A maker of construction toys needs a programmable rover for children of eight and over. It already sells elements on an 8 mm grid, and its own tool room and lines hold gripping fits to 0.01 mm. The child builds the rover from separate elements, runs it on the floor, then takes it apart and builds something else.

The product is a brick-built rover with several wheels on each side. It turns on the spot and should clamber visibly, not just glide. Something at the front should turn as it drives, yet stop harmlessly against a finger. The rover notices walls, senses light from a high point, shows a light of its own and exchanges infrared signals with other rovers. No wire may be handled while building.

| Need | Target or limit |
|---|---|
| Volume | 100,000 a year |
| Factory cost | at most EUR 16, without cells |
| Length, width, height | at most 230 x 150 x 110 mm |
| Mass with cells | at most 420 g |
| Supply | household cells, 4.5 V; 3 W for driving |
| Driving time at full power | at least 1 h |
| Speed at 4.5 V | at least 0.15 m/s |
| Bump noticed | at 2 N or less |
| Hand pressing on top | 50 N |
| Finger on a button | 20 N |
| Wall met squarely at the front | 15 N |
| Building system | pitch 8; round holes 4.9, recess 6.2 x 0.8; cross axles 4.7 over the tips, arms 1.88; studs 4.8 x 1.7 |
| Outer joints | made and parted by hand |
| Place of use | dry floors indoors |
| Safety | EN 71-1, EN IEC 62115; cell cover opens only with a tool and keeps its screws |

---

## What the floor asks of the drive

Turning on the spot without a steering linkage means driving each side separately and letting the wheels skid. The clambering gait suggests three-armed wheels with a roller on each arm. They set the torque.

At 420 g each side carries 2.06 N. With arms of 16 mm, rollers of radius 7.2 and a grip of 1.0, the worst lever is 16 x 1.41 + 7.2 = 29.8 mm. A side therefore needs 2.06 x 29.8 = 61 mN·m before its tyres slip.

## Choices that fix the layout

| Choice | Taken | Alternative, and why it loses |
|---|---|---|
| Wheels | three-armed, six of them | Round tyres keep the axle level; an arm lifts it from 18.9 mm, where its drive gear meets the floor, to 23.2 mm |
| Motors | across the body, one behind the other | End to end, each side needs 3.6 + 25 + 18 = 46.6 mm. The body grows from 64 to 93 and the rover to 165, over the 150 limit |
| Reduction inside | three stages | Two give 1.2 x 28.7 = 34 mN·m even without losses; four give 0.05 m/s |
| Cells | three AA | AAA would last about 45 min at 0.67 A (estimate) |
| Light sensor | on the board, with a light guide to the mast | A sensor on the mast needs a wire that the child handles |

One closed controller holds everything electrical: motors at the rear, cells at the front, the board above both. Its housing is 122 mm long, which leaves room within 230 for bumper and mast. The child builds the rest around it.

## From motor to roller

The cost aim rules out bought gearmotors. Two plain size 130 can motors drive moulded gears instead. Three stages of 11 to 34 teeth, module 0.5, fold back and forth between axes 11.25 mm apart. The motors' axes are then 22.5 apart and their 20.1 mm cases clear each other by 2.4.

Outside, a 12-tooth pinion between the rear and middle wheels drives both 36-tooth gears. An idler passes the drive to the front wheel.

- Ratio: (34/11)³ x 3 = 88.6.
- Wheel speed: 7,500 / 88.6 = 85 rpm.
- Torque a side at 66% efficiency: 1.2 x 88.6 x 0.66 = 70 mN·m rated, against 61 needed; 250 at stall.
- Last inner stage at stall: about 84 / 8.5 = 9.9 N on a tooth. Over 2.9 mm that is 9.9 / (2.9 x 0.5 x 0.28) = 24 MPa.

Nylon runs on acetal at every inner stage. A resettable fuse for each motor is meant to end a stall in place of a slip clutch. It surely trips only from 0.75 A, and below 0.75 / 0.86 x 4.5 = 3.9 V a stalled motor draws less. A cut-off that senses the stall on worn cells has still to be worked out.

The wheels sweep 46.4 mm at a pitch of 48, which leaves 1.6 between neighbours. Tyres 16 mm across, not 14.4, would touch. Each wheel axle has a stop flange trapped between frame beam and controller, and a stub that runs in the controller's wall. Indoor use allows plain bearings without seals.

## A front that spins, gives way and reports

The bumper carries a shaft of gears, turned by a silicone band from the front left pinion. The band slips at about 4 N·mm, so a finger stops the shaft.

The bumper swings 6 degrees about an axle 16 mm below its shaft. Its pusher meets a plunger 17.4 mm above that axle and moves it 17.4 x sin 6° = 1.8 mm; the switch makes at 0.6. Spring and switch together resist with 0.85 N, so a bump of 0.85 x 17.4 / 16 = 0.9 N trips it, with the bumper's weight and the band's pull nearly cancelling.

The band's pull passes above the pivot and lifts the bumper. The 0.55 N plunger spring is there to set it back.

In a 15 N hit a lug on the pusher lands on the controller. By then the shaft has risen to 19.3 mm above the pivot and the lug touches at 11.9, so it presses with 15 x 19.3 / 11.9 = 24 N. The plunger's own stop isn't reached.

## Joints for small hands

A cross hole clears the axle all round and pinches only two of its tips, by 0.02 mm, or by 0.04 where a slit leaves the wall soft. This fit depends on the maker's 0.01 mm tooling. Snap pins are hollow and slit, with 5.2 mm lips that snap into the recess of a 4.9 hole.

## Materials and processes

At 100,000 sets moulds pay for themselves, and repeated elements share them: one star plate is used twelve times.

| Pieces | Material | Process | What it asks of the shape |
|---|---|---|---|
| Housing, cover, clamp, lid, beams, stars, connectors | ABS | injection moulding | draft of 0.6°, cored thick places, slides for side holes |
| Canopy, rear window, light pipe, turret teeth | PC | injection moulding | polished tools for the windows |
| Wheel axles | PA66 with 30% glass | injection moulding | lie in the parting, fed at one end so that the glass runs along them |
| Other axles, pins, 36-tooth gears, pulleys, plunger, first and output gears | acetal | injection moulding | axles and pins lie in the parting |
| 12-tooth pinions, motor pinions, second cluster gears | PA6 | injection moulding | fed away from the flanks |
| Tyres | natural rubber | rubber moulding | bore 6.8, stretched a tenth on the hub |
| Rails, light guides | TPU | extruded rod, cut | no bend tighter than a radius of about 6 mm |
| Cell contacts | DC01 steel, nickel-plated | stamping | barbs and dimples from one strip |
| Board | FR4 | etching and reflow, then soldering of through-hole parts | one board, 100 x 40 |

Motors, switches, plugs, steel gear pins, screws, band and ribbed hose are bought.

## Light out, wires in

Light sensor and red lamp sit in a black hood on the board, so each sees only its own 3 mm guide. One guide runs inside a ribbed hose to the mast; the other runs bare to the turret, passes through its short barrel hose and stands 33 mm out in front. Canopy and rear window are clear blue for the infrared.

Six leads, two from each motor and two from the cells, end in three keyed plugs. They pass round the board's edge, so the board lifts out once they are unplugged.

## Building and opening it

In the factory, thread inserts and cell contacts go into the lower housing first. Motors and gear shafts then drop into open seats and the clamp closes over them. Plunger, board, canopy and cover follow, with the screws for canopy and cover driven from below.

The child pins on the beams, builds the bumper, fits the band before its front axle, then adds rails, wheels, mast and turret. The cell lid has two M2.5 screws. Their thread passes a web once, after which only the thin neck slides in it.

## Check against the brief

- **Volume:** to be tested; 1.8 million tyres a year need moulds with many cavities.
- **Cost:** not costed; pieces, board and assembly must be priced against EUR 16. Can motors, shared elements and a single board serve it.
- **Size:** met, 209 x 136 x 97 mm against 230 x 150 x 110.
- **Mass:** met by estimate, 375 g against 420.
- **Supply and power:** met, three AA cells and two 1.5 W motors.
- **Driving time:** to be tested; about 2 h expected.
- **Speed:** the axle never sinks below 18.85 mm, so a wheel turn covers at least 2π x 18.85 = 118 mm, which gives 0.17 m/s. Met by calculation; slip between out-of-step wheels is to be tested.
- **Turning on the spot:** to be tested. The calculation gives 70 against 61 mN·m, but a grip of 1.2 would use up that margin. The rollers can't spin, so the tyres scrub.
- **Gait:** to be tested. An arm lifts its axle by 4.3 mm at most, and the body moves less when the wheels are out of step.
- **Turning front, safe for fingers:** band slip to be tested.
- **Bump:** 0.9 N by calculation; friction to be tested.
- **Hand, 50 N:** met at the wheel axles by calculation, even in the worst stance; the rest of the path is to be tested. If three wheels touch, one carries 27 N. At the edge of the beam's hole its axle sees 27 x 17.4 / 7.0 = 67 MPa, about acetal's yield, so a pressing hand could bend an acetal axle for good. The six wheel axles are therefore nylon 66 with 30% glass, which bears about 120 MPa even when moist; how it wears the ABS holes, and how its stiffness and swelling change the grip of the cross holes, is to be tested.
- **Finger, 20 N:** to be tested on the switch. A rib on the clamp backs the board under the buttons.
- **Wall, 15 N:** the shaft sees 7.5 x 16.9 / 7.0 = 18 MPa with the load on its outer gears, so it holds at about a quarter of acetal's yield; the rest of the path is to be tested.
- **Building system:** met in the sizes of holes, axles and studs, missed in the pitch. The controller's ends lie 57 and 65 mm from the middle axles, 1 mm off the half-pitch (4 mm) grid of its side holes, and its studs are 0.5 off lengthwise; both must move onto it. The studs on the two rail cones are 4.8 across, which leaves a 0.7 wall round the rail; 5.2 would keep 0.9 but miss the system's size. The round holes in the 36-tooth gears have their recess, in bosses as wide as a beam, because bosses of 7.0 would leave only 0.4 round it. The controller's side walls end 0.2 short of the grid and lean with their draft. Their recesses are therefore measured from the wall and are the full 0.8 deep; with floors where a beam has them, they would have only 0.6 to 0.7. The thinner studs' hold on the rail is to be tested.
- **Hand joints:** to be tested; 2 to 12 N expected at cross holes.
- **Light and infrared:** range to be tested; the board's infrared parts, fuses and chips aren't drawn and must be placed before release.
- **No wires handled:** met, all six leads lie inside the closed controller.
- **Dry indoor use:** met; nothing is sealed.
- **Safety:** the cell cover needs a tool and keeps its screws; the standards are to be tested.

One more weak spot is floor clearance. On two rollers an axle would stand 15.2 mm high, but the 36-tooth gear reaches 18.9 mm from it. Between two arms its teeth can therefore meet the floor first, which costs lift and lets them pick up dirt. This stays open: the wheels need a gear that reaches less than 15.2 mm, with more reduction inside to make up for it.

design.py (build123d, millimetres) builds the pieces and their assembly, and ends with product, the parts list, where each made piece names the folder of its shop programs. Its other words: bodies: what moves as one, the first standing still; joins: how the copies of a body hold; joints: a tree, each at 0 in the pose drawn; stops: copies that meet at the end of a range; couples: gears, screws, belts and cables; followers: pushed along until they touch; rolls: how it runs on the floor; springs: their two ends; cables: drawn only; order: each copy with the way it comes from, and how far; show: about six seconds of the product at work; along: threaded on before the wire is fixed; wobbles: wheels off centre; bends: pressed aside as the other moves; yearly: how many are made in a year; spec: the ratings, loads, sizes and flows of such a product; drives: what moves each axis. Part 1 of 3:

FILE: design.py
"""Six-wheeled brick-built rover. x forward, y left, z up; the origin lies on the floor under the middle axles."""
import math
from functools import cache

from build123d import *


PITCH = 8
BEAM_W, BEAM_T, THIN_T = 7.4, 7.8, 3.9
HOLE_D, RECESS_D, RECESS_H = 4.9, 6.2, 0.8
AXLE_D, AXLE_ARM = 4.7, 1.88  # 0.2 of play in a round hole
CROSS_D, CROSS_ARM, BAR_HOLE = 4.8, 1.96, 3  # a cross hole clears an axle all round, and also grips a soft 3.2 rod
SNUG, SPRUNG, RELIEF_W = 0.02, 0.04, 1.1  # it pinches only two of the axle's tips, by this much: in a stiff wall, and in one that a long slit makes soft
# These grips come apart at 2 to 12 N, and need the system's moulds, which hold 0.01; a plain mould's 0.1 is too coarse
GRIP, LEAD = 2.9, 0.15  # a cross hole is straight for GRIP, then opens by LEAD a side
ROD_PLAY, ROD_PINCH, ROD_RIB_W, ROD_RAMP = 0.2, 0.2, 0.8, 0.7  # a round hole clears a soft rod, and pinches it oval between two ribs
PIN_D, PIN_BORE, PIN_CORE, COLLAR_D, COLLAR_T = 4.8, 3.1, 2, 6, 1.4  # 0.1 of play in a round hole
LIP_D, LIP_AT, LIP_ANGLE, SLIT_W, SLIT_L = 5.2, 7.15, 30, 1.2, 5.6  # each prong bends 0.15 to pass a hole
STUD_D, STUD_H, STUD_BORE = 4.8, 1.7, 2.7  # a wall of 1 round the bore
ARM_D, ARM_L, SOCKET_AT, FLUTE_AT = 7.2, 12, 4, 2.1
POCKET_W, POCKET_H, POCKET_R = 5.2, 2.9, 3.8
SHORT = 0.2  # elements end this much short of the grid
DRAFT = 0.6
SLOPE = math.tan(math.radians(DRAFT))

# ---- Running gear
ARM_R, TYRE_D, TYRE_W, HUB_D, HUB_L = 16, 14.4, 8.4, 7.4, 9.1
TYRE_BORE = 6.8  # as moulded: the hub stretches it by a tenth
AXIS_Z = ARM_R + TYRE_D / 2
WHEEL_PITCH = 6 * PITCH
SIDE_Y = 4 * PITCH
BEAM_Y, GEAR_Y, INNER_STAR_Y = SIDE_Y + 4, SIDE_Y + 12, SIDE_Y + 18
ROLLER_Y = INNER_STAR_Y + (THIN_T + HUB_L) / 2
OUTER_STAR_Y = 2 * ROLLER_Y - INNER_STAR_Y
WHEEL_AXLE_L, IDLER_AXLE_L = 35, 15.8
STUB_L, STOP_T = 6, 1.55  # stop flange and stub of those axles
MODULE, WHEEL_TEETH, PINION_TEETH, MIDDLE_TEETH, CROWN_TEETH = 1, 36, 12, 20, 24
DRIVE_X, IDLER_X, FRONT_X = -WHEEL_PITCH / 2, WHEEL_PITCH / 2, 1.5 * WHEEL_PITCH
SIDES = (-1, 1)  # right, left
WHEEL_XS = (-WHEEL_PITCH, 0, WHEEL_PITCH)
WHEEL_ANGLES = {-1: (267, 287, 347), 1: (97, 47, 107)}
WHEELS = [(s, x, a) for s in SIDES for x, a in zip(WHEEL_XS, WHEEL_ANGLES[s])]
BEAM_HOLES, BEAM_X, CORNER_X = 11, 32, -16
UPPER_Z = AXIS_Z + 2 * PITCH
UPPER_HOLES = (CORNER_X, CORNER_X - PITCH, CORNER_X - 2 * PITCH)
FRAME_PINS = (-40, 8, 40)

# ---- Controller, outside
REAR_X, NOSE_X, END_HOLE_Y = -57, 65, 20
HALF_W, WALL, SEAM = SIDE_Y - SHORT, 1.8, 0.15
SPLIT_Z, FLANGE_Z, WING_Z, LEDGE_Z, TAIL_Z, TOP_Z = 28, 31, 31, 46.3, 43.5, 56
CABIN_Y, CABIN_REAR, CABIN_FRONT = 23.8, -33, -2.5
DECK_PLAN = [(19.3, 24), (6.5, HALF_W), (-35, HALF_W), (-52, 26), (REAR_X + SHORT, 18)]
FACET_SLOPE, FACET_TOP = 0.74, [(-2.7, 24), (-15.5, HALF_W)]
# x, half width, half width at the crease, height of the crease, height of the crown, fullness of the shoulder
CABIN_ROWS = [(CABIN_REAR - 3, CABIN_Y, 17, 55.9, 56.1, 0.99), (-23, CABIN_Y, 17, 56, 56.4, 0.99), (-11, CABIN_Y, 17, 57, 58, 0.97), (0, CABIN_Y, 16.5, 57.4, 58.8, 0.92), (11, CABIN_Y, 16, 57.4, 59, 0.86)]
CANOPY_ROWS = [(CABIN_FRONT - 1.5, CABIN_Y, 16.5, 57.2, 58.6, 0.94), (9, CABIN_Y, 15.5, 57.6, 59, 0.8), (20, CABIN_Y, 14.5, 57, 58.4, 0.72), (30, 23.5, 14, 54.7, 56.1, 0.68),
               (38, 22.8, 13.5, 51.2, 52.6, 0.64), (45, 21.8, 13.5, 46.6, 48, 0.62), (51, 20.3, 13.5, 41, 42.3, 0.62), (55.5, 18.5, 13.5, 35.6, 36.8, 0.66)]
WING_PLAN = [(19.6, 22.5), (19.6, 27), (23, HALF_W), (55, HALF_W), (57.2, 29.5), (57.2, 26), (61, 22.5), (61, 14), (55, 6.5)]
WINDOW_PLAN = [(CABIN_REAR - 2 * SEAM, CABIN_Y), (-48, 23), (-53.5, 17)]
WINDOW_Z, WINDOW_TAPER, WINDOW_R, WINDOW_CORNER = 41.5, 2, 4, 6.5
DISC_X, DISC_R, DISC_Z = -8, 16.5, 60.4
SPINE_X, SPINE_Y, SPINE_Z = -37.5, 8, 59.6
LAMP_ARC, LAMP_D, DIAMOND_R, DIAMOND_Z = 12, 2.6, 5, 60
LAMP_ANGLES = (-70, -42, -14, 14, 42, 70)
LAMPS = [(DISC_X + LAMP_ARC * math.cos(math.radians(a)), LAMP_ARC * math.sin(math.radians(a))) for a in LAMP_ANGLES] + [(DISC_X, 0)]
BUTTON_XS, BUTTON_W, BUTTON_Z = (-21, -29), 4.2, 62
WING_STUDS, LEDGE_STUDS, WINDOW_STUDS = (27.5, 35.5, 43.5), (-20.5, -28.5), (-28.5, -36.5)
STUD_Y, WINDOW_STUD_Y = 28, 12
PORT_Y, PORT_Z, PORT_X = 8, 40, -64.5
PLUNGER_X, PLUNGER_Z = 61, 32.6

# ---- Controller, inside and underneath
SPONSON_Z, BELLY_Z, FLOOR_Z, BELLY_Y, BELLY_X = 18.6, 11.6, 13.2, 25.5, -47.7
THROAT_X, THROAT_Y = 62.5, 16.2
CORED = [(-18, -11.8, 27, 30.2), (12, 20, 25.8, 30.2), (-55.3, -52.2, 24.2, 28.8), (-55.3, -49, 11, 15.8), (58.6, 63.2, 25.8, 29.2)]  # x from, to, y from, to
WELL_X, WELL_Y = (-46, -2), 23.8
BAY_X, BAY_Y, BAY_Z, ROOF_Z = (0, 55.5), 22.2, 27.9, 29.2
CELL_D, CELL_L, CELL_PITCH, CELL_Z = 14.3, 50.3, 14.5, 20.5  # IEC LR6 (AA)
CELL_X = (BAY_X[0] + BAY_X[1]) / 2
FINE_MODULE, FINE_PINION, FINE_WHEEL, FINE_SHIFT = 0.5, 11, 34, 0.3
FINE_CENTRES = FINE_MODULE * (FINE_PINION + FINE_WHEEL) / 2
MOTOR_D, MOTOR_FLAT, MOTOR_L, MOTOR_NOSE_D, MOTOR_NOSE_L, MOTOR_BOSS_D, MOTOR_BOSS_L = 20.1, 15.1, 25, 6.15, 1.7, 10, 2.3  # size 130 (FA-130)
SHAFT_D, SHAFT_L, SHAFT_BACK = 2, 9.4, 3.6
MOTOR_PLAY, PIN_PLAY, SEAT_LEAD = 0.1, 0.05, 0.4
MOTOR_Y, RIB_T, TAG_Y, TAG_PITCH = 14, 1.4, 9.5, 5
# Gears, outward from the centre: back of the thrust collar, back of the wheel, front of the wheel, front of the pinion, front of the end collar
FIRST_YS, SECOND_YS = (15.6, 16.1, 17.5, 19.9, 20.2), (17.7, 18, 19.8, 23.4, 23.7)
OUTPUT_YS = (20.2, 20.5, 23.4, 23.7)  # it has no pinion
MOTOR_PINION_Y, MOTOR_PINION_L, THRUST_D = 15.9, 2.8, 3.8
JOURNAL_D, JOURNAL_L = 6.7, 7.9
LONG_PIN_L, SHORT_PIN_L, SHORT_PIN_Y, GEAR_BORE = 45, 10, 15.75, 2.1
PIN_END = 0.2  # room at each end of a short pin, which ISO 2338 lets be 0.25 too long
TONGUE_W = 9.2
CLAMP_Z, CLAMP_T = 32.6, 1.4
BOARD_X, BOARD_Y, BOARD_Z, BOARD_T = (-54, 46), 20, 35.6, 1.6
BOARD_TOP = BOARD_Z + BOARD_T
SCREW_D, SCREW_L, PILOT_D, CLEAR_D, HEAD_ROOM, BOSS_D = 2.2, 8, 1.8, 2.4, 4.6, 4.5
CLAMP_SCREWS = [(x, s * y) for x, y in ((-51, 13.3), (11, CELL_PITCH / 2)) for s in SIDES]
BOARD_SCREWS = CLAMP_SCREWS + [(42, s * CELL_PITCH / 2) for s in SIDES]
COVER_SCREWS = [(x, s * 28.2) for x in (UPPER_HOLES[2], -8) for s in SIDES]
CANOPY_SCREWS = [(54.5, s * 27.8) for s in SIDES]
LID_SCREWS = [(32, s * 27.8) for s in SIDES]
LID_SCREW_D, LID_SCREW_PITCH, LID_SCREW_L, LID_THREAD_L, LID_NECK_D, LID_HEAD_D, LID_HEAD_H = 2.5, 0.45, 8, 3.2, 1.8, 5, 2.1  # ISO 7045 head
LID_BOSS_D, LID_SEAT_Z, LID_WEB_T, LID_WEB_HOLE, INSERT_D, INSERT_L = 7.4, 13.8, 1.4, 2.1, 3.5, 4
SEAT_T, CANOPY_BOSS_Z, SPIGOT_D, SPIGOT_Z, BOSS_WEB = 1.6, 23, 4.3, 26.5, 4
WINDOW_PEGS, PEG_D, PEG_TIGHT, LUG_T = [(-38.5, s * 26.2) for s in SIDES], 1.8, 0.05, 1.5
STRIP_T, CONTACT_W, CONTACT_H, BARB, DIMPLE_D, DIMPLE_H = 0.4, 13, 14.4, 0.2, 2, 1.2
NUB_D, NUB_H, NUB_Z, END_NUB = 1, 0.9, 25.2, 2.5  # it wedges the contact 0.1 tight behind a keeper
EAR_X, EAR_W, EAR_ROOT, EAR_REACH, EAR_BEND, EAR_EYE_D, EAR_EYE_AT, EAR_RELIEF = -2.2, 2.6, 11.5, 9.5, 35, 1.2, 8, 0.6  # an end contact's solder tag
EAR_K = 0.38
EAR_BOW = math.radians(EAR_BEND) * (1 + EAR_K) * STRIP_T  # bent to a radius of one thickness
KEEPER_X = (1.1, 2.4)  # they stand 0.8 proud of a dimple, so a cell put in backwards meets no contact
CELL_SPRING_D, CELL_SPRING_WIRE, CELL_SPRING_L = 5.5, 0.5, BAY_X[1] - BAY_X[0] - CELL_L - 2 * STRIP_T - DIMPLE_H  # it lies within the minus pole's flat of 7
SWITCH_W, SWITCH_H, STEM_D, STEM_W, STEM_TOP, BUTTON_TRAVEL = 6, 3.5, 3.5, 2.4, 7.3, 0.25  # Omron B3FS-1050
SLEEVE_Z, FLANGE_T, BUTTON_PLAY = 52, 1.4, 0.6  # the play keeps the cover from holding a button down
IMPACT_X, IMPACT_L, IMPACT_STEM_D, IMPACT_TRAVEL, PLUNGER_D, PLUNGER_TAIL = 22, 8, 1.8, 2.5, 3.6, 33
IMPACT_PEGS, IMPACT_PEG_D = [(IMPACT_X + 6, s * 1.8) for s in SIDES], 1.2
SPRING_X, SPRING_L, SPRING_D, SPRING_WIRE, PLUNGER_TRAVEL = 39, 9, 4.6, 0.3, 2.1
PIPE_Z, PIPE_WEB_Z, PIPE_TOP = 38.8, 48, 58.8
LED_D, LED_L, LED_RIM_D, LED_PITCH, LED_BEND, PORT_LED_X = 3, 5.2, 3.8, 2.54, 1.27, -43.6  # T-1
HOOD_X, HOOD_W, HOOD_WALL, HOOD_PEGS = (-53.3, -41.6), 6.2, 1.1, [(-51.9, s * 2.6) for s in SIDES]
HOOD_BRIDGE, HOOD_ROOM_X, GUIDE_END_X, HOOD_EYE_D, HOOD_MOUTH_D = 5, -50.3, -51.2, 2.4, 3.8
SOCKET_SIZE, PLUG_H, LEAD_PITCH, LEAD_D = (7.4, 5.75, 7), 1.5, 2.5, 0.9  # JST XH, two poles
SOCKET_PIN_ROOM = 1.5  # to each side of a socket's pin, which stands out under the board
MOTOR_XS = {s: DRIVE_X - s * FINE_CENTRES for s in SIDES}
SECOND_XS = {s: DRIVE_X + s * FINE_CENTRES for s in SIDES}
MOTOR_SOCKET_Y, CELL_SOCKET_X, CELL_LEAD_Y, LEAD_R = 12.5, 18, CELL_PITCH + EAR_X, 2.8
TAB_X, TAB_Y = -7, (22, 23.6)
SOCKETS = [(MOTOR_XS[s], -s * MOTOR_SOCKET_Y) for s in SIDES] + [(CELL_SOCKET_X, 0)]

# ---- Bumper
PIVOT_X, PIVOT_Z = NOSE_X + PITCH / 2, AXIS_Z - PITCH
SHAFT_X, SHAFT_Z = PIVOT_X + 4 * PITCH, AXIS_Z + PITCH
SWING, LUG_H, TAIL_L, TAIL_T = 6, 12.5, 11.7, 3  # the swing and its two stops
BEVEL_Y, BUMPER_ARM_Y, INNER_CROWN_Y, PULLEY_Y, OUTER_CROWN_Y, END_PINION_Y = 6, 12, 20, 26, 32, 40
BAND_D, BAND_BORE, SMALL_GROOVE_R, LARGE_GROOVE_R, BAND_SEAT = 1.5, 23, 2.9, 5.2, 0.2  # its free bore, and how far it beds into a groove
PUSHER_FRONT, BALL_D = 81, 5.8

# ---- Rails, mast and turret
RAIL_D, RAIL_Y, RAIL_PITCH, RAIL_SPLAY, CONE_L = 3.2, 28, 17, 34, 9.6
BAR_X = REAR_X - 1.5 * PITCH
MAST_Z, HEAD_X = 88, BAR_X - 2 * PITCH
POST_L, POST_LEAN = 5 * PITCH, 22.5
KNEE_Y = -END_HOLE_Y - POST_L * math.sin(math.radians(POST_LEAN))
KNEE_Z = AXIS_Z + POST_L * math.cos(math.radians(POST_LEAN))
TURRET_X, TURRET_Y, TURRET_Z = BAR_X + 2 * PITCH, KNEE_Y, 68
BARREL_Z, BRACKET_X = TURRET_Z + 2 * PITCH, TURRET_X - PITCH
DOME_R, DOME_X, DOME_Z, RIM_Z, KEEL_X = 46, -3, 11.4, 4.2, 19
SHELL_PLAN = [(19, 3.5), (17.5, 8.5), (13.5, 13.5), (7, 17.5), (-1, 19.8), (-7.5, 20), (-10.5, 14), (-14.5, 8.5), (-19.5, 4), (-20.6, 1.5)]
SHELL_SLOT = [(3, 7.4), (7, 6.6), (7.2, 5.6), (10, 5.2), (10.2, 6), (13, 5.4), (13.2, 4.6), (15.5, 4.6), (15.5, 6.2), (11.5, 7.6), (11.3, 8.4), (8.5, 9), (8.3, 8.2), (3.5, 9.8)]
SHELL_GROOVES = [((-3, 11), (-6.5, 21)), ((2, 11.5), (3, 21)), ((7.5, 10.5), (11, 18)), ((12.5, 9), (17, 12.5))]
LENS_D, LENS_NOTCHES, TOOTH_L = 11.2, 16, 20.5
HOSE_D, HOSE_ROOT_D, HOSE_BORE, HOSE_PITCH, BARREL_L = 7, 5.7, 4.5, 2, 20
GUIDE_D = 3


def polar(length, angle):
    return length * math.cos(math.radians(angle)), length * math.sin(math.radians(angle))


def both_sides(half):
    return [*half, *[(x, -y) for x, y in reversed(half)]]


# Flexible lines: corner points, each with the radius that rounds it.
def rail_route(s):
    back, rise = polar(1, RAIL_PITCH)
    up, out = polar(1, RAIL_SPLAY)
    front = lambda d: (PIVOT_X - d * back, s * RAIL_Y, SHAFT_Z + d * rise)
    rear = lambda d: (REAR_X - PITCH / 2, s * (END_HOLE_Y + d * out), AXIS_Z + d * up)
    return [(front(SOCKET_AT + 0.5), 0), (front(44), 100), ((-14, s * (BEAM_Y + 0.3), UPPER_Z + PITCH + 0.5), 60), ((-36, s * BEAM_Y, UPPER_Z + PITCH), 40), (rear(17.5), 6.2), (rear(SOCKET_AT + 0.5), 0)]


MAST_BENDS = [((-67, PORT_Y, PORT_Z), 12), ((-89, 13, 32), 13), ((-92.5, 24.5, 58), 30), ((HEAD_X, END_HOLE_Y, 80), 20)]
MAST_HOSE_ROUTE = [((REAR_X - 0.5, PORT_Y, PORT_Z), 0), *MAST_BENDS, ((HEAD_X, END_HOLE_Y, MAST_Z - BEAM_T / 2), 0)]
MAST_GUIDE_ROUTE = [((GUIDE_END_X, PORT_Y, PORT_Z), 0), *MAST_BENDS, ((HEAD_X, END_HOLE_Y, 97), 0)]
TURRET_GUIDE_ROUTE = [((GUIDE_END_X, -PORT_Y, PORT_Z), 0), ((-77, -PORT_Y, PORT_Z), 22), ((-90, -18, 60), 24), ((-79, TURRET_Y, BARREL_Z), 18), ((-4, TURRET_Y, BARREL_Z), 0)]


# ---------------------------------------------------------------- shared features
def outline(points):
    """A face through the points, taken counter-clockwise."""
    area = sum(x0 * y1 - x1 * y0 for (x0, y0), (x1, y1) in zip(points, [*points[1:], points[0]]))
    return Face(Wire.make_polygon(points if area > 0 else points[::-1]))


def turned(profile):
    """A body of revolution about Z from (radius, z) points."""
    with BuildPart() as part:
        revolve(Plane.XZ * outline(profile), Axis.Z)
    return part.part


def drafted(face, root, tip, taper=DRAFT):
    """An outline at height root that narrows toward height tip: a rib from its root, a pocket from its mouth."""
    with BuildPart() as part:
        extrude(Plane.XY.offset(root) * face, abs(tip - root), dir=(0, 0, math.copysign(1, tip - root)), taper=taper)
    return part.part


def block(x0, x1, y0, y1, root, tip, taper=DRAFT):
    return drafted(outline([(x0, y0), (x1, y0), (x1, y1), (x0, y1)]), root, tip, taper)


def post(x, y, d, root, tip, slope=SLOPE):
    """A round boss or hole, d across at its root."""
    return Pos(x, y) * turned([(0, root), (d / 2, root), (d / 2 - slope * abs(tip - root), tip), (0, tip)])


def slab(face, thick):
    """An outline drafted both ways from the parting at z = 0."""
    with BuildPart() as part:
        add([drafted(face, 0, s * thick / 2) for s in SIDES])
    return part.part


def drum(d, length):
    top = d / 2 - SLOPE * length / 2
    return turned([(0, -length / 2), (top, -length / 2), (d / 2, 0), (top, length / 2), (0, length / 2)])


def rod(d, start, end):
    way = Vector(end) - Vector(start)
    return Solid.make_cylinder(d / 2, way.length, Plane(start, z_dir=way))


@cache
def cross(d, arm, bore=0, pinch=0):
    """A cross d over its tips; the arm along y may be shorter, pinch over its tips."""
    with BuildSketch() as sketch:
        add([Circle(over / 2, mode=Mode.PRIVATE) & Rectangle(d + 1, arm, rotation=angle, mode=Mode.PRIVATE) for over, angle in ((d, 0), (pinch or d, 90))])
        if bore:
            Circle(bore / 2)
    return sketch.sketch.face()


@cache
def cross_socket(depth, grip=GRIP, tight=SNUG):
    """A cross hole from its floor at z = 0 to its mouth at depth, with a lead-in. Only the ends of the arm along y grip."""
    snug, mouth = (cross(CROSS_D + more, CROSS_ARM + more, BAR_HOLE + more, AXLE_D - tight + more) for more in (0, 2 * LEAD))
    with BuildPart() as part:
        extrude(snug, grip, dir=(0, 0, 1))
        loft([Pos(0, 0, grip) * snug, Pos(0, 0, depth) * mouth], ruled=True)
    return part.part


@cache
def cross_hole(thick, tight=SNUG):
    with BuildPart() as part:
        with Locations(Rot(0, 0, 0), Rot(180, 0, 0)):
            add(cross_socket(thick / 2 + 0.1, min(GRIP, thick / 2 - 0.5), tight))
    return part.part


def rod_hole(d, length, grip):
    """A hole for a soft rod of diameter d, from z = 0 to its mouth at length. Ramps lead onto the two ribs that grip its far end."""
    crest, clear = (d - ROD_PINCH) / 2, (d + ROD_PLAY) / 2
    with BuildPart() as part:
        add(post(0, 0, 2 * clear, 0, length, 0))
        add(block(-d, d, -ROD_RIB_W / 2, ROD_RIB_W / 2, 0, grip + ROD_RAMP, 0), mode=Mode.SUBTRACT)
        add(turned([(0, 0), (crest, 0), (crest, grip), (clear, grip + ROD_RAMP), (0, grip + ROD_RAMP)]))
    return part.part


def relief(x0, x1):
    """A slit along x through a cross hole, so that the two walls that grip can spring apart."""
    with BuildPart() as part:
        add([block(x0, x1, -RELIEF_W / 2, RELIEF_W / 2, 0, s * (BEAM_T / 2 + 1), -DRAFT) for s in SIDES])
    return part.part


@cache
def pin_hole(thick):
    """A round hole, drafted from its middle, with a recess at each end."""
    waist, step, end = HOLE_D / 2 - 0.01, thick / 2 - RECESS_H, thick / 2 + 0.5
    half = [(0, end), (RECESS_D / 2 + 0.01, end), (RECESS_D / 2 - 0.01, step), (waist + SLOPE * step, step)]
    return turned([*half, (waist, 0), *[(r, -z) for r, z in reversed(half)]])


@cache
def wall_hole(depth, height=AXIS_Z):
    """A pin hole in the controller's wall, from the grid plane z = 0 inward. Its recess is measured from the wall, which ends short of the grid and leans with its draft."""
    step = -RECESS_H - SHORT - SLOPE * abs(height - SPLIT_Z)
    return turned([(0, 0), (RECESS_D / 2, 0), (RECESS_D / 2, step), (HOLE_D / 2, step), (HOLE_D / 2, -depth), (0, -depth)])


def stud(x, y, z):
    return Pos(x, y, z) * turned([(0, -0.5), (STUD_D / 2, -0.5), (STUD_D / 2, STUD_H), (STUD_BORE / 2, STUD_H), (STUD_BORE / 2, 0.3), (0, 0.3)])


def gear_outline(module, teeth, backlash, shift=0, addendum=1, root=None):
    """Involute teeth of 20 degrees, each flank one arc, with a tooth on +x."""
    pitch, angle = module * teeth / 2, math.radians(20)
    base, tip = pitch * math.cos(angle), pitch + module * (addendum + shift)
    root = root or pitch - module * (1.25 - shift)
    involute = lambda r: math.tan(a := math.acos(base / r)) - a
    thick = module * (math.pi / 2 + 2 * shift * math.tan(angle)) - backlash / 2
    half = lambda r: math.degrees(thick / (2 * pitch) + involute(pitch) - involute(max(r, base)))
    low = max(base, root)
    with BuildSketch() as sketch:
        with BuildLine():
            for k in range(teeth):
                at = lambda r, s, k=k: polar(r, 360 * k / teeth + s * half(r))
                for s in SIDES:
                    ThreePointArc(at(low, s), at((low + tip) / 2, s), at(tip, s))
                    if root < low:
                        Line(at(root, s), at(low, s))
                Line(at(tip, -1), at(tip, 1))
                Line(at(root, 1), at(root, -1, k + 1))
        make_face()
    return sketch.sketch.face()


def place(origin, z, x):
    return Plane(origin, x_dir=x, z_dir=z).location


def across(x, y, z, angle=0, way=0):
    """A place whose z points outward along y, and whose x is turned up from forward by angle."""
    forward, up = polar(1, angle)
    return place((x, y, z), (0, way or math.copysign(1, y), 0), (forward, 0, up))


def lengthwise(x, y, z, angle=0, way=1):
    """A place whose z points along x, and whose x is turned up from the left by angle."""
    left, up = polar(1, angle)
    return place((x, y, z), (way, 0, 0), (0, left, up))


def meshed(angle, teeth, other_teeth, toward):
    """The angle of a gear that lies in direction toward from one that stands at angle."""
    return toward + 180 + 180 / other_teeth - (angle - toward) * teeth / other_teeth


def route_path(route):
    points = [Vector(p) for p, _ in route]
    edges, last = [], points[0]
    for before, corner, after, (_, radius) in zip(points, points[1:], points[2:], route[1:]):
        a, b = (corner - before).normalized(), (after - corner).normalized()
        half = math.radians(a.get_angle(b)) / 2
        start, end = corner - a * radius * math.tan(half), corner + b * radius * math.tan(half)
        edges += [Edge.make_line(last, start), Edge.make_three_point_arc(start, corner + (b - a).normalized() * radius * (1 / math.cos(half) - 1), end)]
        last = end
    return Wire([*edges, Edge.make_line(last, points[-1])])


def cord(path, d):
    with BuildPart() as part:
        with BuildSketch(Plane(path @ 0, z_dir=path % 0)):
            Circle(d / 2)
        sweep(path=path)
    return part.part


# ---------------------------------------------------------------- axles and pins
def axle_body(z0, z1):
    r, lead = AXLE_D / 2 + 0.1, 0.6
    with BuildPart() as part:
        extrude(Pos(0, 0, z0) * cross(AXLE_D, AXLE_ARM), z1 - z0, dir=(0, 0, 1))
        add(turned([(0, z0), (r - lead, z0), (r, z0 + lead), (r, z1 - lead), (r - lead, z1), (0, z1)]), mode=Mode.INTERSECT)
    return part.part


def make_axle(units):
    return axle_body(-(units * PITCH - SHORT) / 2, (units * PITCH - SHORT) / 2)


def stop_axle(length):
    with BuildPart() as part:
        add(axle_body(-STUB_L, length))
        add(post(0, 0, COLLAR_D, COLLAR_T / 2 - STOP_T, COLLAR_T / 2, 0))  # thicker toward the controller, whose recess lies deeper than a beam's
    return part.part


def make_wheel_axle():
    return stop_axle(WHEEL_AXLE_L)


def make_idler_axle():
    return stop_axle(IDLER_AXLE_L)


@cache
def pin_end(units):
    """A hollow, slit pin from the middle of its collar toward +z. Each lip is the shank's own round set outward, so that it sinks flush as its prong bends, and is ramped both ways."""
    end, r, high, slope = units * PITCH - SHORT, PIN_D / 2, (LIP_D - PIN_D) / 2, math.tan(math.radians(LIP_ANGLE))
    crest = units * PITCH - (PITCH - BEAM_T) / 2 - RECESS_H + (LIP_D - HOLE_D) / 2 / slope
    root, tip = end - SLIT_L - 0.6, r - (end - crest) * slope
    bore = [(PIN_BORE / 2, 0)] if units == 1 else [(PIN_BORE / 2, root), (PIN_CORE / 2 + SLOPE * root, root - 0.5), (PIN_CORE / 2, 0)]
    with BuildPart() as part:
        add(turned([(COLLAR_D / 2, 0), (COLLAR_D / 2, COLLAR_T / 2), (r, COLLAR_T / 2), (r, crest - 0.1), (tip, end), (0, end), (0, 0)]))
        with Locations((high, 0), (-high, 0)):
            add(turned([(0, crest - 1), (r - slope, crest - 1), (r, crest), (tip, end), (0, end)]))
        add(turned([(0, 0), (0, end), (PIN_BORE / 2, end), *bore]), mode=Mode.SUBTRACT)
        with BuildSketch(Plane.XZ):
            with Locations((0, end)):
                SlotOverall(2 * SLIT_L, SLIT_W, rotation=90)
        extrude(amount=COLLAR_D, both=True, mode=Mode.SUBTRACT)
    return part.part


def make_pin():
    with BuildPart() as part:
        add([pin_end(1), Rot(180, 0, 0) * pin_end(1)])
    return part.part


def make_long_pin():
    with BuildPart() as part:
        add([pin_end(2), Rot(180, 0, 0) * pin_end(1)])
    return part.part


def make_axle_pin():
    with BuildPart() as part:
        add(axle_body(SHORT - PITCH, 0))
        add(post(0, 0, COLLAR_D, -0.1, COLLAR_T / 2, 0))
        add(pin_end(1))
    return part.part


def make_hose_pin():
    r, end = AXLE_D / 2, -PITCH + 2
    with BuildPart() as part:
        add(pin_end(1))
        add(turned([(PIN_BORE / 2, 0), (r, 0), (r, end + 0.3), (r - 0.2, end), (PIN_BORE / 2, end)]))
    return part.part


def make_stub_pin():
    """The end that sits in the star is oval, and gives as it is pushed in"""
    r, end = PIN_D / 2, PITCH / 2 - SHORT
    with BuildPart() as part:
        add(turned(both_sides([(0, end), (r - 0.2, end), (r, end - 0.3), (r, COLLAR_T / 2), (COLLAR_D / 2, COLLAR_T / 2)])))
        with BuildSketch():
            Ellipse((HOLE_D + SPRUNG) / 2, r - 0.05)
        extrude(amount=0.6 - end)
        Cylinder(PIN_BORE / 2, PITCH, mode=Mode.SUBTRACT)
    return part.part


def make_bush_pin():
    r, end = ARM_D / 2, -PITCH
    with BuildPart() as part:
        add(pin_end(2))
        add(turned([(0, 0.1), (r - 0.4, 0.1), (r, -0.3), (r, end), (0, end)]))
        add(Pos(0, 0, -1.2) * Rot(180, 0, 0) * cross_socket(PITCH - 1.1), mode=Mode.SUBTRACT)
    return part.part


def make_ball_pin():
    with BuildPart() as part:
        add(axle_body(SHORT - PITCH, 0.6))
        add(turned([(0, 0), (COLLAR_D / 2, 0), (COLLAR_D / 2, 0.9), (1.7, 0.9), (1.7, 3), (0, 3)]))
        with Locations((0, 0, 4.8)):
            Sphere(BALL_D / 2)
            with Locations((0, 0, 1)):  # cored out
                Cylinder(0.9, BALL_D, mode=Mode.SUBTRACT)
    return part.part


# ---------------------------------------------------------------- beams and plates
def beam(holes):
    legs = list(zip(holes, holes[1:]))
    with BuildSketch() as plan:
        for a, b in legs:
            with Locations(((a[0] + b[0]) / 2, (a[1] + b[1]) / 2)):
                SlotCenterToCenter(PITCH, BEAM_W, rotation=90 * (a[0] == b[0]))
    with BuildSketch() as pockets:
        for a, b in legs:
            with Locations(((a[0] + b[0]) / 2, (a[1] + b[1]) / 2)):
                Rectangle(PITCH - 2, POCKET_W, rotation=90 * (a[0] == b[0]))
        with Locations(*holes):
            Circle(POCKET_R, mode=Mode.SUBTRACT)
    with BuildPart() as part:
        add(slab(plan.sketch.face(), BEAM_T))
        with Locations(*holes):
            add(pin_hole(BEAM_T), mode=Mode.SUBTRACT)
        for s in SIDES:
            add([Rot(90 - 90 * s, 0, 0) * drafted(Rot(90 - 90 * s, 0, 0) * face, BEAM_T / 2, BEAM_T / 2 - POCKET_H) for face in pockets.faces()], mode=Mode.SUBTRACT)
    return part.part


def make_long_beam():
    return beam([((k - (BEAM_HOLES - 1) / 2) * PITCH, 0) for k in range(BEAM_HOLES)])


def make_l_beam():
    return beam([(0, k * PITCH) for k in (2, 1)] + [(k * PITCH, 0) for k in range(5)])


def make_star():
    with BuildPart() as part:
        with BuildSketch() as plan:
            with PolarLocations(ARM_R / 2, 3):
                SlotCenterToCenter(ARM_R, BEAM_W)
            fillet([v for v in plan.vertices() if math.hypot(v.X, v.Y) < PITCH], 2.5)
        extrude(amount=THIN_T / 2, both=True)
        with BuildSketch(*[Plane.XY.offset(s * THIN_T / 2) for s in SIDES]):  # sunk faces round the cross holes
            with PolarLocations(ARM_R / 2, 3):
                SlotCenterToCenter(ARM_R, POCKET_W + 0.4)
            with PolarLocations(PITCH, 3):
                Circle(POCKET_R + 0.2, mode=Mode.SUBTRACT)
        extrude(amount=0.5, both=True, mode=Mode.SUBTRACT)
        with BuildSketch() as slit:  # it opens one arm of a cross hole into a crescent round the next pin hole
            with Locations((PITCH, 0)):
                Circle(POCKET_R + RELIEF_W)
            Rectangle(PITCH + POCKET_R, POCKET_W, mode=Mode.INTERSECT)
            with Locations((PITCH / 2, 0)):
                Rectangle(PITCH - 2, RELIEF_W)
            with Locations((PITCH, 0)):
                Circle(POCKET_R, mode=Mode.SUBTRACT)
        crescent = extrude(slit.sketch, THIN_T, both=True, mode=Mode.PRIVATE)
        add([cross_hole(THIN_T), crescent], mode=Mode.SUBTRACT)
        with Locations(*[Rot(0, 0, a) * Pos(ARM_R, 0) * Rot(0, 0, 180) for a in (0, 120, 240)]):
            add([cross_hole(THIN_T, SPRUNG), crescent], mode=Mode.SUBTRACT)
        with PolarLocations(PITCH, 3):
            add(pin_hole(THIN_T), mode=Mode.SUBTRACT)
    return part.part


def make_link():
    with BuildPart() as part:
        with BuildSketch():
            SlotCenterToCenter(PITCH, BEAM_W)
        extrude(amount=THIN_T / 2, both=True)
        with BuildSketch(*[Plane.XY.offset(s * THIN_T / 2) for s in SIDES]):
            SlotCenterToCenter(PITCH, POCKET_W + 0.4)
        extrude(amount=0.5, both=True, mode=Mode.SUBTRACT)
        with GridLocations(PITCH, 0, 2, 1):
            add(cross_hole(THIN_T, SPRUNG), mode=Mode.SUBTRACT)
        add(relief(-PITCH / 2, PITCH / 2), mode=Mode.SUBTRACT)
    return part.part


def make_cheek():
    """Spacer cam beside the pusher; the origin is the bumper's pivot, +y is down."""
    r, high = BEAM_W / 2, -2 * PITCH + 2
    with BuildPart() as part:
        with BuildSketch():
            with BuildLine():
                ThreePointArc((-r, 0), (0, r), (r, 0))
                Polyline((r, 0), (r, -PITCH - 2), (11, high))
                ThreePointArc((11, high), (3, high - 6), (-r, high - 1))
                Line((-r, high - 1), (-r, 0))
            make_face()
        extrude(amount=THIN_T / 2, both=True)
        add(pin_hole(THIN_T), mode=Mode.SUBTRACT)
        with Locations((0, -PITCH)):
            add(cross_hole(THIN_T), mode=Mode.SUBTRACT)
    return part.part


# ---------------------------------------------------------------- rollers, bushes and gears
def make_tyre():
    r, half = TYRE_D / 2, TYRE_W / 2
    with BuildPart() as part:
        add(turned(both_sides([(TYRE_BORE / 2, half - 0.6), (r - 2.2, half - 0.6), (r - 1.8, half), (r, half)])))
        fillet([e for e in part.edges().filter_by(GeomType.CIRCLE) if abs(e.radius - r) < 0.01], 0.7)
    return part.part


def make_roller_hub():
    with BuildPart() as part:
        add(drum(HUB_D + 0.1, HUB_L))
        add([cross_hole(HUB_L, SPRUNG), relief(-HUB_D, 0)], mode=Mode.SUBTRACT)  # slit right through, under the tyre
    return part.part


def make_bush():
    with BuildPart() as part:
        add(drum(BEAM_W, BEAM_T))
        add([cross_hole(BEAM_T, SPRUNG), relief(-BEAM_W, 0)], mode=Mode.SUBTRACT)  # slit right through
    return part.part


def pulley(groove_r, rim_r):
    with BuildPart() as part:
        Cylinder(rim_r, THIN_T)
        with BuildSketch(Plane.XZ):
            with Locations((groove_r + BAND_D / 2 + 2, 0)):
                SlotCenterToCenter(4, BAND_D + 0.04)
        revolve(axis=Axis.Z, mode=Mode.SUBTRACT)
        add(cross_hole(THIN_T), mode=Mode.SUBTRACT)
        if groove_r > CROSS_D:
            add(relief(1.1 - groove_r, groove_r - 1.1), mode=Mode.SUBTRACT)
    return part.part


def make_small_pulley():
    return pulley(SMALL_GROOVE_R, SMALL_GROOVE_R + 1)


def make_large_pulley():
    return pulley(LARGE_GROOVE_R, LARGE_GROOVE_R + 1.3)


def double_bevel(teeth, ring_r, recess_h):
    """Spur teeth that run on over a bevel on each face, down to a plain ring."""
    pitch, half = MODULE * teeth / 2, BEAM_T / 2
    root, tip = pitch - 1.25 * MODULE, pitch + MODULE
    with BuildPart() as part:
        extrude(gear_outline(MODULE, teeth, 0.3, addendum=0.85, root=ring_r - 0.2), half, both=True)
        add(turned(both_sides([(0, half - 0.1), (pitch - 1.7, half - 0.1), (tip, 1.4)])), mode=Mode.INTERSECT)
        add(turned(both_sides([(0, half), (ring_r, half), (ring_r + 0.1, half - 0.7), (root, 1.2)])))
        for s in SIDES if recess_h else ():
            add(post(0, 0, 2 * ring_r - 2.2, s * half, s * (half - recess_h)), mode=Mode.SUBTRACT)
        add(drum(BEAM_W - 0.6, BEAM_T))
    return part.part


def make_wheel_gear():
    ring_r, spoke = 14.6, 4.3
    with BuildPart() as part:
        add(double_bevel(WHEEL_TEETH, ring_r, 2.9))
        with BuildSketch() as windows:
            Circle(ring_r - 1.3)
            for angle in (0, 90):
                Rectangle(2 * ring_r, 2 * spoke, rotation=angle, mode=Mode.SUBTRACT)
            fillet(windows.vertices(), 1)
        extrude(amount=BEAM_T, both=True, mode=Mode.SUBTRACT)
        with PolarLocations(PITCH, 4):
            add(drum(BEAM_W, BEAM_T))
        with BuildSketch():  # ribs from the bosses to the rim
            with PolarLocations(ring_r - 2.2, 4):
                Rectangle(3, 1.1)
        extrude(amount=2.8, both=True)
        with Locations((0, 0), (PITCH, 0), (-PITCH, 0)):
            add(cross_hole(BEAM_T, SPRUNG), mode=Mode.SUBTRACT)
        add(relief(-PITCH, PITCH), mode=Mode.SUBTRACT)
        with Locations((0, PITCH), (0, -PITCH)):
            add(pin_hole(BEAM_T), mode=Mode.SUBTRACT)
    return part.part


def make_pinion():
    with BuildPart() as part:
        add(double_bevel(PINION_TEETH, 3.7, 0))
        add([cross_hole(BEAM_T), relief(-3, 3)], mode=Mode.SUBTRACT)
    return part.part


def make_middle_gear():
    with BuildPart() as part:
        add(double_bevel(MIDDLE_TEETH, 7.2, 2.6))
        add([cross_hole(BEAM_T), relief(-5.8, 5.8)], mode=Mode.SUBTRACT)
    return part.part


def make_bevel_gear():
    half = THIN_T / 2
    with BuildPart() as part:
        extrude(gear_outline(MODULE, PINION_TEETH, 0.3, addendum=0.5, root=3.2), half, both=True)
        add(turned([(0, -half), (6.8, -half), (6.8, -0.4), (4.4, half - 0.1), (0, half - 0.1)]), mode=Mode.INTERSECT)
        add(turned([(0, -half), (6.6, -half), (6.6, 0.9 - half), (5, 0.9 - half), (3.4, half), (0, half)]))
        add([cross_hole(THIN_T), relief(-3.2, 3.2)], mode=Mode.SUBTRACT)
    return part.part


def make_crown_gear():
    """The teeth lean toward +z; the back carries a ring."""
    disc_r, tip_r = 10.4, MODULE * CROWN_TEETH / 2 + 0.9
    with BuildPart() as part:
        with BuildSketch():
            with PolarLocations(0, CROWN_TEETH):
                Polygon((9, -0.8), (11.4, -0.85), (tip_r, -0.4), (tip_r, 0.4), (11.4, 0.85), (9, 0.8), align=None)
        extrude(amount=BEAM_T / 2, both=True)
        add(turned([(10, -1.3), (11.2, -1.3), (tip_r + 0.2, 0), (tip_r + 0.2, 1.4), (11.4, 2.9), (10.4, 2.9), (9.4, 0.4)]), mode=Mode.INTERSECT)
        add(turned([(0, 0.6), (disc_r, 0.6), (disc_r, -2.2), (disc_r - 0.4, -2.6), (disc_r - 0.9, -2.6), (disc_r - 1.3, -2.2), (disc_r - 1.3, -0.8), (0, -0.8)]))
        add(drum(BEAM_W - 0.6, BEAM_T))
        with BuildSketch():
            with PolarLocations(4.4, 4, 45):
                Rectangle(3, 1.1)
        extrude(amount=2.4, both=True)
        add([cross_hole(BEAM_T), relief(-7, 7)], mode=Mode.SUBTRACT)
    return part.part


def make_band():
    """From the small pulley at the origin to the large one on +x. Stretched by 16%, it pulls 0.5 N a strand and passes 4 N mm."""
    span = math.hypot(SHAFT_X - FRONT_X, SHAFT_Z - AXIS_Z)
    small, large = SMALL_GROOVE_R + BAND_D / 2 - BAND_SEAT, LARGE_GROOVE_R + BAND_D / 2 - BAND_SEAT
    touch = 90 + math.degrees(math.asin((large - small) / span))
    near = lambda s: Vector(polar(small, s * touch))
    far = lambda s: Vector(polar(large, s * touch)) + Vector(span, 0)
    with BuildLine() as loop:
        Line(near(1), far(1))
        ThreePointArc(far(1), (span + large, 0), far(-1))
        Line(far(-1), near(-1))
        ThreePointArc(near(-1), (-small, 0), near(1))
    return cord(loop.wire(), BAND_D)


# ---------------------------------------------------------------- connectors
ALONG_X = Plane.YZ.location


def flutes(length):
    """Four grooves along z, between the arms of a cross hole."""
    with BuildPart() as part:
        with BuildSketch():
            with GridLocations(2 * FLUTE_AT + 2, 2 * FLUTE_AT + 2, 2, 2):
                Rectangle(2, 2)
        extrude(amount=length)
    return part.part


@cache
def connector_arm():
    with BuildPart() as part:
        add(rod(ARM_D, (0, 0, 0), (ARM_L, 0, 0)))
        add(Pos(SOCKET_AT + 0.5, 0) * ALONG_X * flutes(ARM_L), mode=Mode.SUBTRACT)
        add(Pos(SOCKET_AT, 0) * ALONG_X * cross_socket(ARM_L - SOCKET_AT + 0.1, 2 * GRIP), mode=Mode.SUBTRACT)
    return part.part


def arm_windows(way):
    """Windows by turns from above (1) and below (-1), through which the mould's halves form a socket that no slide can reach."""
    third, half = (ARM_L - SOCKET_AT) / 3, CROSS_D / 2 + LEAD + 0.1
    return [block(SOCKET_AT + k * third - 0.1, SOCKET_AT + (k + 1) * third + 0.1 + (k == 2), -half, half, way * BEAM_T / 2, 0, 1) for k in ((0, 2) if way > 0 else (1,))]


@cache
def slanted_arm():
    """Square, with windows between two full-height cheeks that are twice as strong in bending as the axle"""
    half = BEAM_T / 2
    with BuildPart() as part:
        with BuildSketch(Plane.YZ.offset(SOCKET_AT - 1.5)):
            RectangleRounded(BEAM_T, BEAM_W, 1)
        extrude(amount=ARM_L)
        add(slab(outline([(SOCKET_AT - 1.3, -half), (ARM_L, -half), (ARM_L, half), (SOCKET_AT - 1.3, half)]), PITCH), mode=Mode.INTERSECT)
        add(rod(ARM_D, (0, 0, 0), (SOCKET_AT, 0, 0)))
        add(Pos(SOCKET_AT, 0) * ALONG_X * cross_socket(ARM_L - SOCKET_AT + 0.1, 2 * GRIP + 1), mode=Mode.SUBTRACT)
        add([*arm_windows(1), *arm_windows(-1)], mode=Mode.SUBTRACT)
    return part.part


def connector(*angles):
    with BuildPart() as part:
        add(drum(BEAM_W, BEAM_T))
        for angle in angles:
            add(Rot(0, 0, angle) * (slanted_arm() if angle % 90 else connector_arm()))
        add(pin_hole(BEAM_T), mode=Mode.SUBTRACT)
    return part.part


def make_end_connector():
    return connector(0)


def make_square_connector():
    return connector(0, 90)


def make_wide_connector():
    """The whole arm, along x, carries the turret's post; the slanted one takes the crossbar."""
    return connector(0, -90 - POST_LEAN)


def make_knee_connector():
    return connector(0, 180 - POST_LEAN)


def make_axle_connector():
    """A hub with a rim at each end, a square plate, and a neck with a rim at its mouth."""
    r, half, neck, rim = BEAM_W / 2, BEAM_T / 2, 3.4, 1
    with BuildPart() as part:
        add(turned(both_sides([(0, half), (r, half), (r, half - rim), (neck, half - rim)])))
        for x0, x1, wide in ((0, SOCKET_AT - 0.5, neck - 0.3), (SOCKET_AT - rim, SOCKET_AT + 0.1, r)):
            add(Rot(90, 0, 0) * slab(outline([(x0, 0.1 - half), (x1, 0.1 - half), (x1, half - 0.1), (x0, half - 0.1)]), 2 * wide))
        add(ALONG_X * turned([(0, SOCKET_AT - 0.5), (neck, SOCKET_AT - 0.5), (neck, ARM_L - 1.2), (r + 0.1, ARM_L - 1.2), (r + 0.1, ARM_L), (0, ARM_L)]))
        add(Pos(SOCKET_AT, 0) * ALONG_X * cross_socket(ARM_L - SOCKET_AT + 0.1, 2 * GRIP), mode=Mode.SUBTRACT)
        add(cross_hole(BEAM_T), mode=Mode.SUBTRACT)
    return part.part


def make_joiner():
    r, half, wall = ARM_D / 2, PITCH, 0.2
    ribs = [p for z in (4, 0, -4) for p in ((r, z + 0.9), (r + wall, z + 0.5), (r + wall, z - 0.5), (r, z - 0.9))]
    with BuildPart() as part:
        add(turned([(0, half), (r, half), *ribs, (r, -half), (0, -half)]))
        add(Pos(0, 0, -half) * flutes(2 * half), mode=Mode.SUBTRACT)
        with Locations(Rot(0, 0, 0), Rot(180, 0, 0)):
            add(cross_socket(half + 0.1, 2 * GRIP), mode=Mode.SUBTRACT)
    return part.part


def make_cross_block():
    """A cross hole along y at the origin, a pin hole along z one pitch on."""
    r = BEAM_W / 2
    with BuildSketch() as plan:
        with BuildLine():
            Polyline((PITCH, BEAM_T / 2), (-r - 1, BEAM_T / 2), (-r - 1, -BEAM_T / 2), (PITCH, -BEAM_T / 2))
            ThreePointArc((PITCH, -BEAM_T / 2), (PITCH + BEAM_T / 2, 0), (PITCH, BEAM_T / 2))
        make_face()
    with BuildPart() as part:
        add(slab(plan.sketch.face(), BEAM_T))
        with BuildSketch(Plane.XZ):
            with Locations((PITCH, 0)):
                SlotCenterToCenter(2 * PITCH, BEAM_W)
        extrude(amount=PITCH, both=True, mode=Mode.INTERSECT)
        add(Rot(90, 0, 0) * cross_hole(BEAM_T), mode=Mode.SUBTRACT)
        add(Pos(PITCH, 0) * pin_hole(BEAM_W), mode=Mode.SUBTRACT)
    return part.part


def make_long_block():
    """A pin hole along z between two cross holes along y."""
    half, plate, barrel = BEAM_T / 2, 1.05, 6.7
    with BuildPart() as part:
        for s in SIDES:
            add(slab(outline([(-2 * PITCH, s * half), (2 * PITCH, s * half), (2 * PITCH, s * (half - plate)), (-2 * PITCH, s * (half - plate))]), BEAM_T))
        with BuildSketch(Plane.XZ):
            SlotCenterToCenter(2 * PITCH, BEAM_W)
        extrude(amount=PITCH, both=True, mode=Mode.INTERSECT)
        add([rod(barrel, (s * PITCH, 0.5 - half, 0), (s * PITCH, half - 0.5, 0)) for s in SIDES])
        Box(2 * PITCH, BEAM_T - 1, 2)
        add(drum(BEAM_W, BEAM_T))
        with Locations(*[Pos(s * PITCH, 0) * Rot(90, 0, 0) for s in SIDES]):
            add(cross_hole(BEAM_T), mode=Mode.SUBTRACT)
        add(pin_hole(BEAM_T), mode=Mode.SUBTRACT)
    return part.part


def make_pusher():
    """The origin is the bumper's pivot, +y is down. Its nose meets the plunger, a lug and a tail stop it on the controller."""
    r, top = BEAM_W / 2, PIVOT_Z - PLUNGER_Z
    nose, front, belly = PLUNGER_X - PIVOT_X, PUSHER_FRONT - PIVOT_X, PIVOT_Z - BELLY_Z
    lug = (THROAT_X - PIVOT_X + polar(LUG_H, SWING)[1]) / polar(1, SWING)[0]
    with BuildPart() as part:
        add([Pos(0, y) * drum(BEAM_W, BEAM_T) for y in (0, -PITCH)])  # leg, lug and tail
        add(slab(outline([(-2.6, 0), (-2.6, -PITCH), (lug, 1.5 - LUG_H), (lug, -LUG_H), (-2.6, -LUG_H - 1.5), (-2.6, top), (2.6, top), (2.6, 0)]), 3.6))
        add(slab(outline([(-TAIL_L, belly), (-4.5, belly), (-2.6, 0), (2.6, 0), (2, belly), (-1, belly + TAIL_T), (-5, belly + TAIL_T), (-TAIL_L, belly + TAIL_T / 2)]), BEAM_W - 0.4))
        add(Pos(0, top) * ALONG_X * turned([(0, nose), (1.6, nose), (2.2, nose + 0.6), (2.2, -3.5), (3, -3.5), (3, front - PITCH - 0.6), (3.4, front - PITCH - 0.6), (3.4, front), (0, front)]))
        add(Pos(front - PITCH, top) * ALONG_X * cross_socket(PITCH + 0.1, 2 * GRIP), mode=Mode.SUBTRACT)
        add(Pos(0, top) * ALONG_X * post(0, 0, 2.4, front - PITCH, -4), mode=Mode.SUBTRACT)
        add(pin_hole(BEAM_T), mode=Mode.SUBTRACT)
        add(Pos(0, -PITCH) * cross_hole(BEAM_T), mode=Mode.SUBTRACT)
    return part.part


def make_cone():
    r, top = BEAM_T / 2, CONE_L + STUD_H
    with BuildPart() as part:
        add(turned([(2.7, 0), (r - 0.3, 0), (r - 0.3, 1.4), (r, 1.4), (2.9, CONE_L), (STUD_D / 2, CONE_L), (STUD_D / 2, top), (0, top), (0, top - GRIP), ((RAIL_D + ROD_PLAY) / 2, top - GRIP), (2.6, 2)]))
        add(Pos(0, 0, top - GRIP) * rod_hole(RAIL_D, GRIP, GRIP - ROD_RAMP), mode=Mode.SUBTRACT)
    return part.part

def make_right_rail():
    return cord(route_path(rail_route(-1)), RAIL_D)


def make_left_rail():
    with BuildPart() as part:
        add(mirror(make_right_rail(), Plane.XZ, mode=Mode.PRIVATE))
    return part.part


# ---------------------------------------------------------------- turret and hoses
def dome(inset):
    return Pos(DOME_X, 0, DOME_Z - DOME_R) * Rot(90, 0, 0) * Rot(0, 0, -90) * Solid.make_sphere(DOME_R - inset, angle1=-90, angle2=90)


def shell_plan(inset=0):
    with BuildSketch() as sketch:
        add(outline(both_sides(SHELL_PLAN)))
        if inset:
            offset(amount=-inset, kind=Kind.INTERSECTION)
    return sketch.sketch.face()


def make_turret_shell():
    """The origin is the rear cross axle."""
    r, boss_top = BEAM_W / 2, BARREL_Z - TURRET_Z - BEAM_T / 2
    with BuildPart() as room:
        add(drafted(shell_plan(WALL), RIM_Z - 1, DOME_Z))
        add(dome(WALL + 0.2), mode=Mode.INTERSECT)
    with BuildPart() as under:  # keel and sockets
        for s in SIDES:
            add(block(-r, PITCH + r + 1, s * 2.2, s * 4, DOME_Z, -r))
        add(block(PITCH + 2.4, KEEL_X - 0.1, -3.6, 3.6, DOME_Z - 1, -r + 0.2))
        add([post(x, y, BEAM_W, DOME_Z, RIM_Z) for x, y in ((-PITCH, PITCH), (-PITCH, -PITCH), (-2 * PITCH, 0))])
        add(dome(1), mode=Mode.INTERSECT)
    with BuildPart() as grooves:
        with BuildSketch():
            for s in SIDES:
                for (x0, y0), (x1, y1) in SHELL_GROOVES:
                    Polygon((x0, s * y0), (x1, s * y1), (x1 + 1.2, s * y1), (x0 + 1.1, s * y0), align=None)
                with Locations((-2, s * 15.5)):
                    Rectangle(3, 3.4)
            with Locations((1, 0), (9, 0)):
                Rectangle(1.1, 8)
        extrude(amount=2 * DOME_Z, dir=(0, 0, 1))
        add(dome(0.7), mode=Mode.SUBTRACT)
    with BuildPart() as part:
        add(drafted(shell_plan(), RIM_Z, DOME_Z + 1, 4))
        add(dome(0), mode=Mode.INTERSECT)
        add([room.part, grooves.part], mode=Mode.SUBTRACT)
        add(under.part)
        add([post(-PITCH, s * PITCH, BEAM_W + 0.2, DOME_Z - 3.4, boss_top) for s in SIDES])
        add(block(-PITCH - 2.6, -PITCH + 2.6, -PITCH, PITCH, DOME_Z - 1.9, boss_top))
        for s in SIDES:
            add(drafted(outline([(x, s * y) for x, y in SHELL_SLOT]), RIM_Z, DOME_Z, 0), mode=Mode.SUBTRACT)
            add(Pos(-PITCH, s * PITCH, (RIM_Z + boss_top) / 2) * cross_hole(boss_top - RIM_Z), mode=Mode.SUBTRACT)
        add(Pos(-2 * PITCH, 0, RIM_Z + GRIP + 0.6) * Rot(180, 0, 0) * cross_socket(GRIP + 0.7), mode=Mode.SUBTRACT)
        add(post(-2 * PITCH, 0, HOLE_D + 0.2, DOME_Z, RIM_Z + GRIP + 0.6), mode=Mode.SUBTRACT)
        with Locations(*[Pos(x, 0) * Rot(90, 0, 0) for x in (0, PITCH)]):
            add(cross_socket(PITCH, PITCH - 1), mode=Mode.SUBTRACT)
            add(Rot(180, 0, 0) * cross_socket(PITCH, PITCH - 1), mode=Mode.SUBTRACT)
        add(Pos(PITCH + 2.4, 0) * ALONG_X * cross_socket(KEEL_X - PITCH - 2.3, 2 * GRIP), mode=Mode.SUBTRACT)
    return part.part


def make_tooth():
    """A cross hole along z, the point toward +x."""
    sections = [(1.5, 0, 3.5, 2.2), (8, 0, 3.5, 2.1), (15, 0.6, 2.6, 1.7), (TOOTH_L, 1.4, 1.1, 1)]  # x, drop, half height, half width
    with BuildPart() as part:
        for x, drop, high, wide in sections:
            with BuildSketch(Plane.YZ.offset(x)):
                with Locations((drop, 0)):
                    Polygon((-high, 0), (-high * 0.6, -wide), (high * 0.8, -wide), (high, 0), (high * 0.8, wide), (-high * 0.6, wide), align=None)
        loft(ruled=True)
        add(drum(BEAM_W, BEAM_T))
        add(cross_hole(BEAM_T), mode=Mode.SUBTRACT)
    return part.part


def make_lens():
    r, half = LENS_D / 2, BEAM_T / 2
    with BuildPart() as part:
        add(drum(LENS_D, BEAM_T))
        add(turned([(3.9, half + 0.1), (r - 1, half + 0.1), (r - 1.2, half - 2.5), (3.5, half - 2.5), (3.4, half - RECESS_H), (0, half - RECESS_H), (0, half + 0.1)]), mode=Mode.SUBTRACT)
        with PolarLocations(r - 0.9, LENS_NOTCHES):
            with Locations((0, 0, half)):
                Box(1, 1, 1, mode=Mode.SUBTRACT)
        add(pin_hole(BEAM_T), mode=Mode.SUBTRACT)
    return part.part


def hose(path):
    """Corrugated conduit NW 4.5; its bore is drawn plain"""
    ribs = round(path.length / HOSE_PITCH)
    stations = [(k / (4 * ribs), (HOSE_ROOT_D, HOSE_D - 0.35, HOSE_D, HOSE_D - 0.35)[k % 4]) for k in range(4 * ribs + 1)]
    rings, side = [], Plane(path @ 0, z_dir=path % 0).x_dir
    for at, d in stations:
        way = path % at
        side = (side - way * side.dot(way)).normalized()
        rings.append(Wire.make_circle(d / 2, Plane(path @ at, x_dir=side, z_dir=way)))
    with BuildPart() as part:
        skins = [max(Solid.make_loft(rings[k:k + 5]).faces(), key=lambda face: face.area * (face.geom_type != GeomType.PLANE)) for k in range(0, 4 * ribs, 4)]
        add(Solid(Shell([*skins, Face(rings[0]), Face(rings[-1])])))
        add(cord(path, HOSE_BORE), mode=Mode.SUBTRACT)
    return part.part


def make_mast_hose():
    return hose(route_path(MAST_HOSE_ROUTE))


def make_turret_hose():
    r, straight = 2 * PITCH, PITCH / 2
    with BuildLine() as path:
        Line((0, r), (-straight, r))
        ThreePointArc((-straight, r), (-straight - r, 0), (-straight, -r))
        Line((-straight, -r), (0, -r))
    return hose(path.wire())


def make_barrel_hose():
    return hose(Wire([Edge.make_line((0, 0, 0), (0, 0, BARREL_L))]))


def make_mast_guide():
    return cord(route_path(MAST_GUIDE_ROUTE), GUIDE_D)


def make_turret_guide():
    return cord(route_path(TURRET_GUIDE_ROUTE), GUIDE_D)


# ---------------------------------------------------------------- controller: skin (drawn in place)
def inset_plan(points, inset, radius=0):
    with BuildSketch() as sketch:
        add(outline(points))
        if inset:
            offset(amount=-inset, kind=Kind.INTERSECTION)
        if radius:
            fillet([v for v in sketch.vertices() if v.X < -40], radius - inset)
    return sketch.sketch.face()


def hood(rows, inset, foot, leans):
    """A smooth hood along x with a crease along each shoulder; leans gives its two ends their draft."""
    wires = []
    for k, (x, wide, crease_y, crease_z, crown, full) in enumerate(rows):
        before, after = rows[max(k - 1, 0)], rows[min(k + 1, len(rows) - 1)]
        drop = inset * math.hypot(1, (after[4] - before[4]) / (after[0] - before[0]))
        lean = {0: leans[0], len(rows) - 1: leans[1]}.get(k, 0)
        wide, crease_y, crease_z, crown = wide - inset, crease_y - inset / 3, crease_z - drop, crown - drop
        high = crease_z - foot
        at = lambda y, z: Vector(x + lean * (z - foot), y, z)
        sides = [Edge.make_bezier(at(s * wide, foot), at(s * (wide - 0.35), foot + 0.9 * full * high), at(s * (wide - 0.45), foot + full * high), at(s * crease_y, crease_z)) for s in SIDES]
        wires.append(Wire([Edge.make_line(at(wide, foot), at(-wide, foot)), sides[0], Edge.make_three_point_arc(at(-crease_y, crease_z), at(0, crown), at(crease_y, crease_z)), sides[1].reversed()]))
    return Solid.make_loft(wires)


def above(point, normal):
    return Solid.make_box(200, 200, 60, Plane(point, z_dir=normal)).moved(Pos(Plane(point, z_dir=normal).from_local_coords((-100, -100, 0)) - Vector(point)))
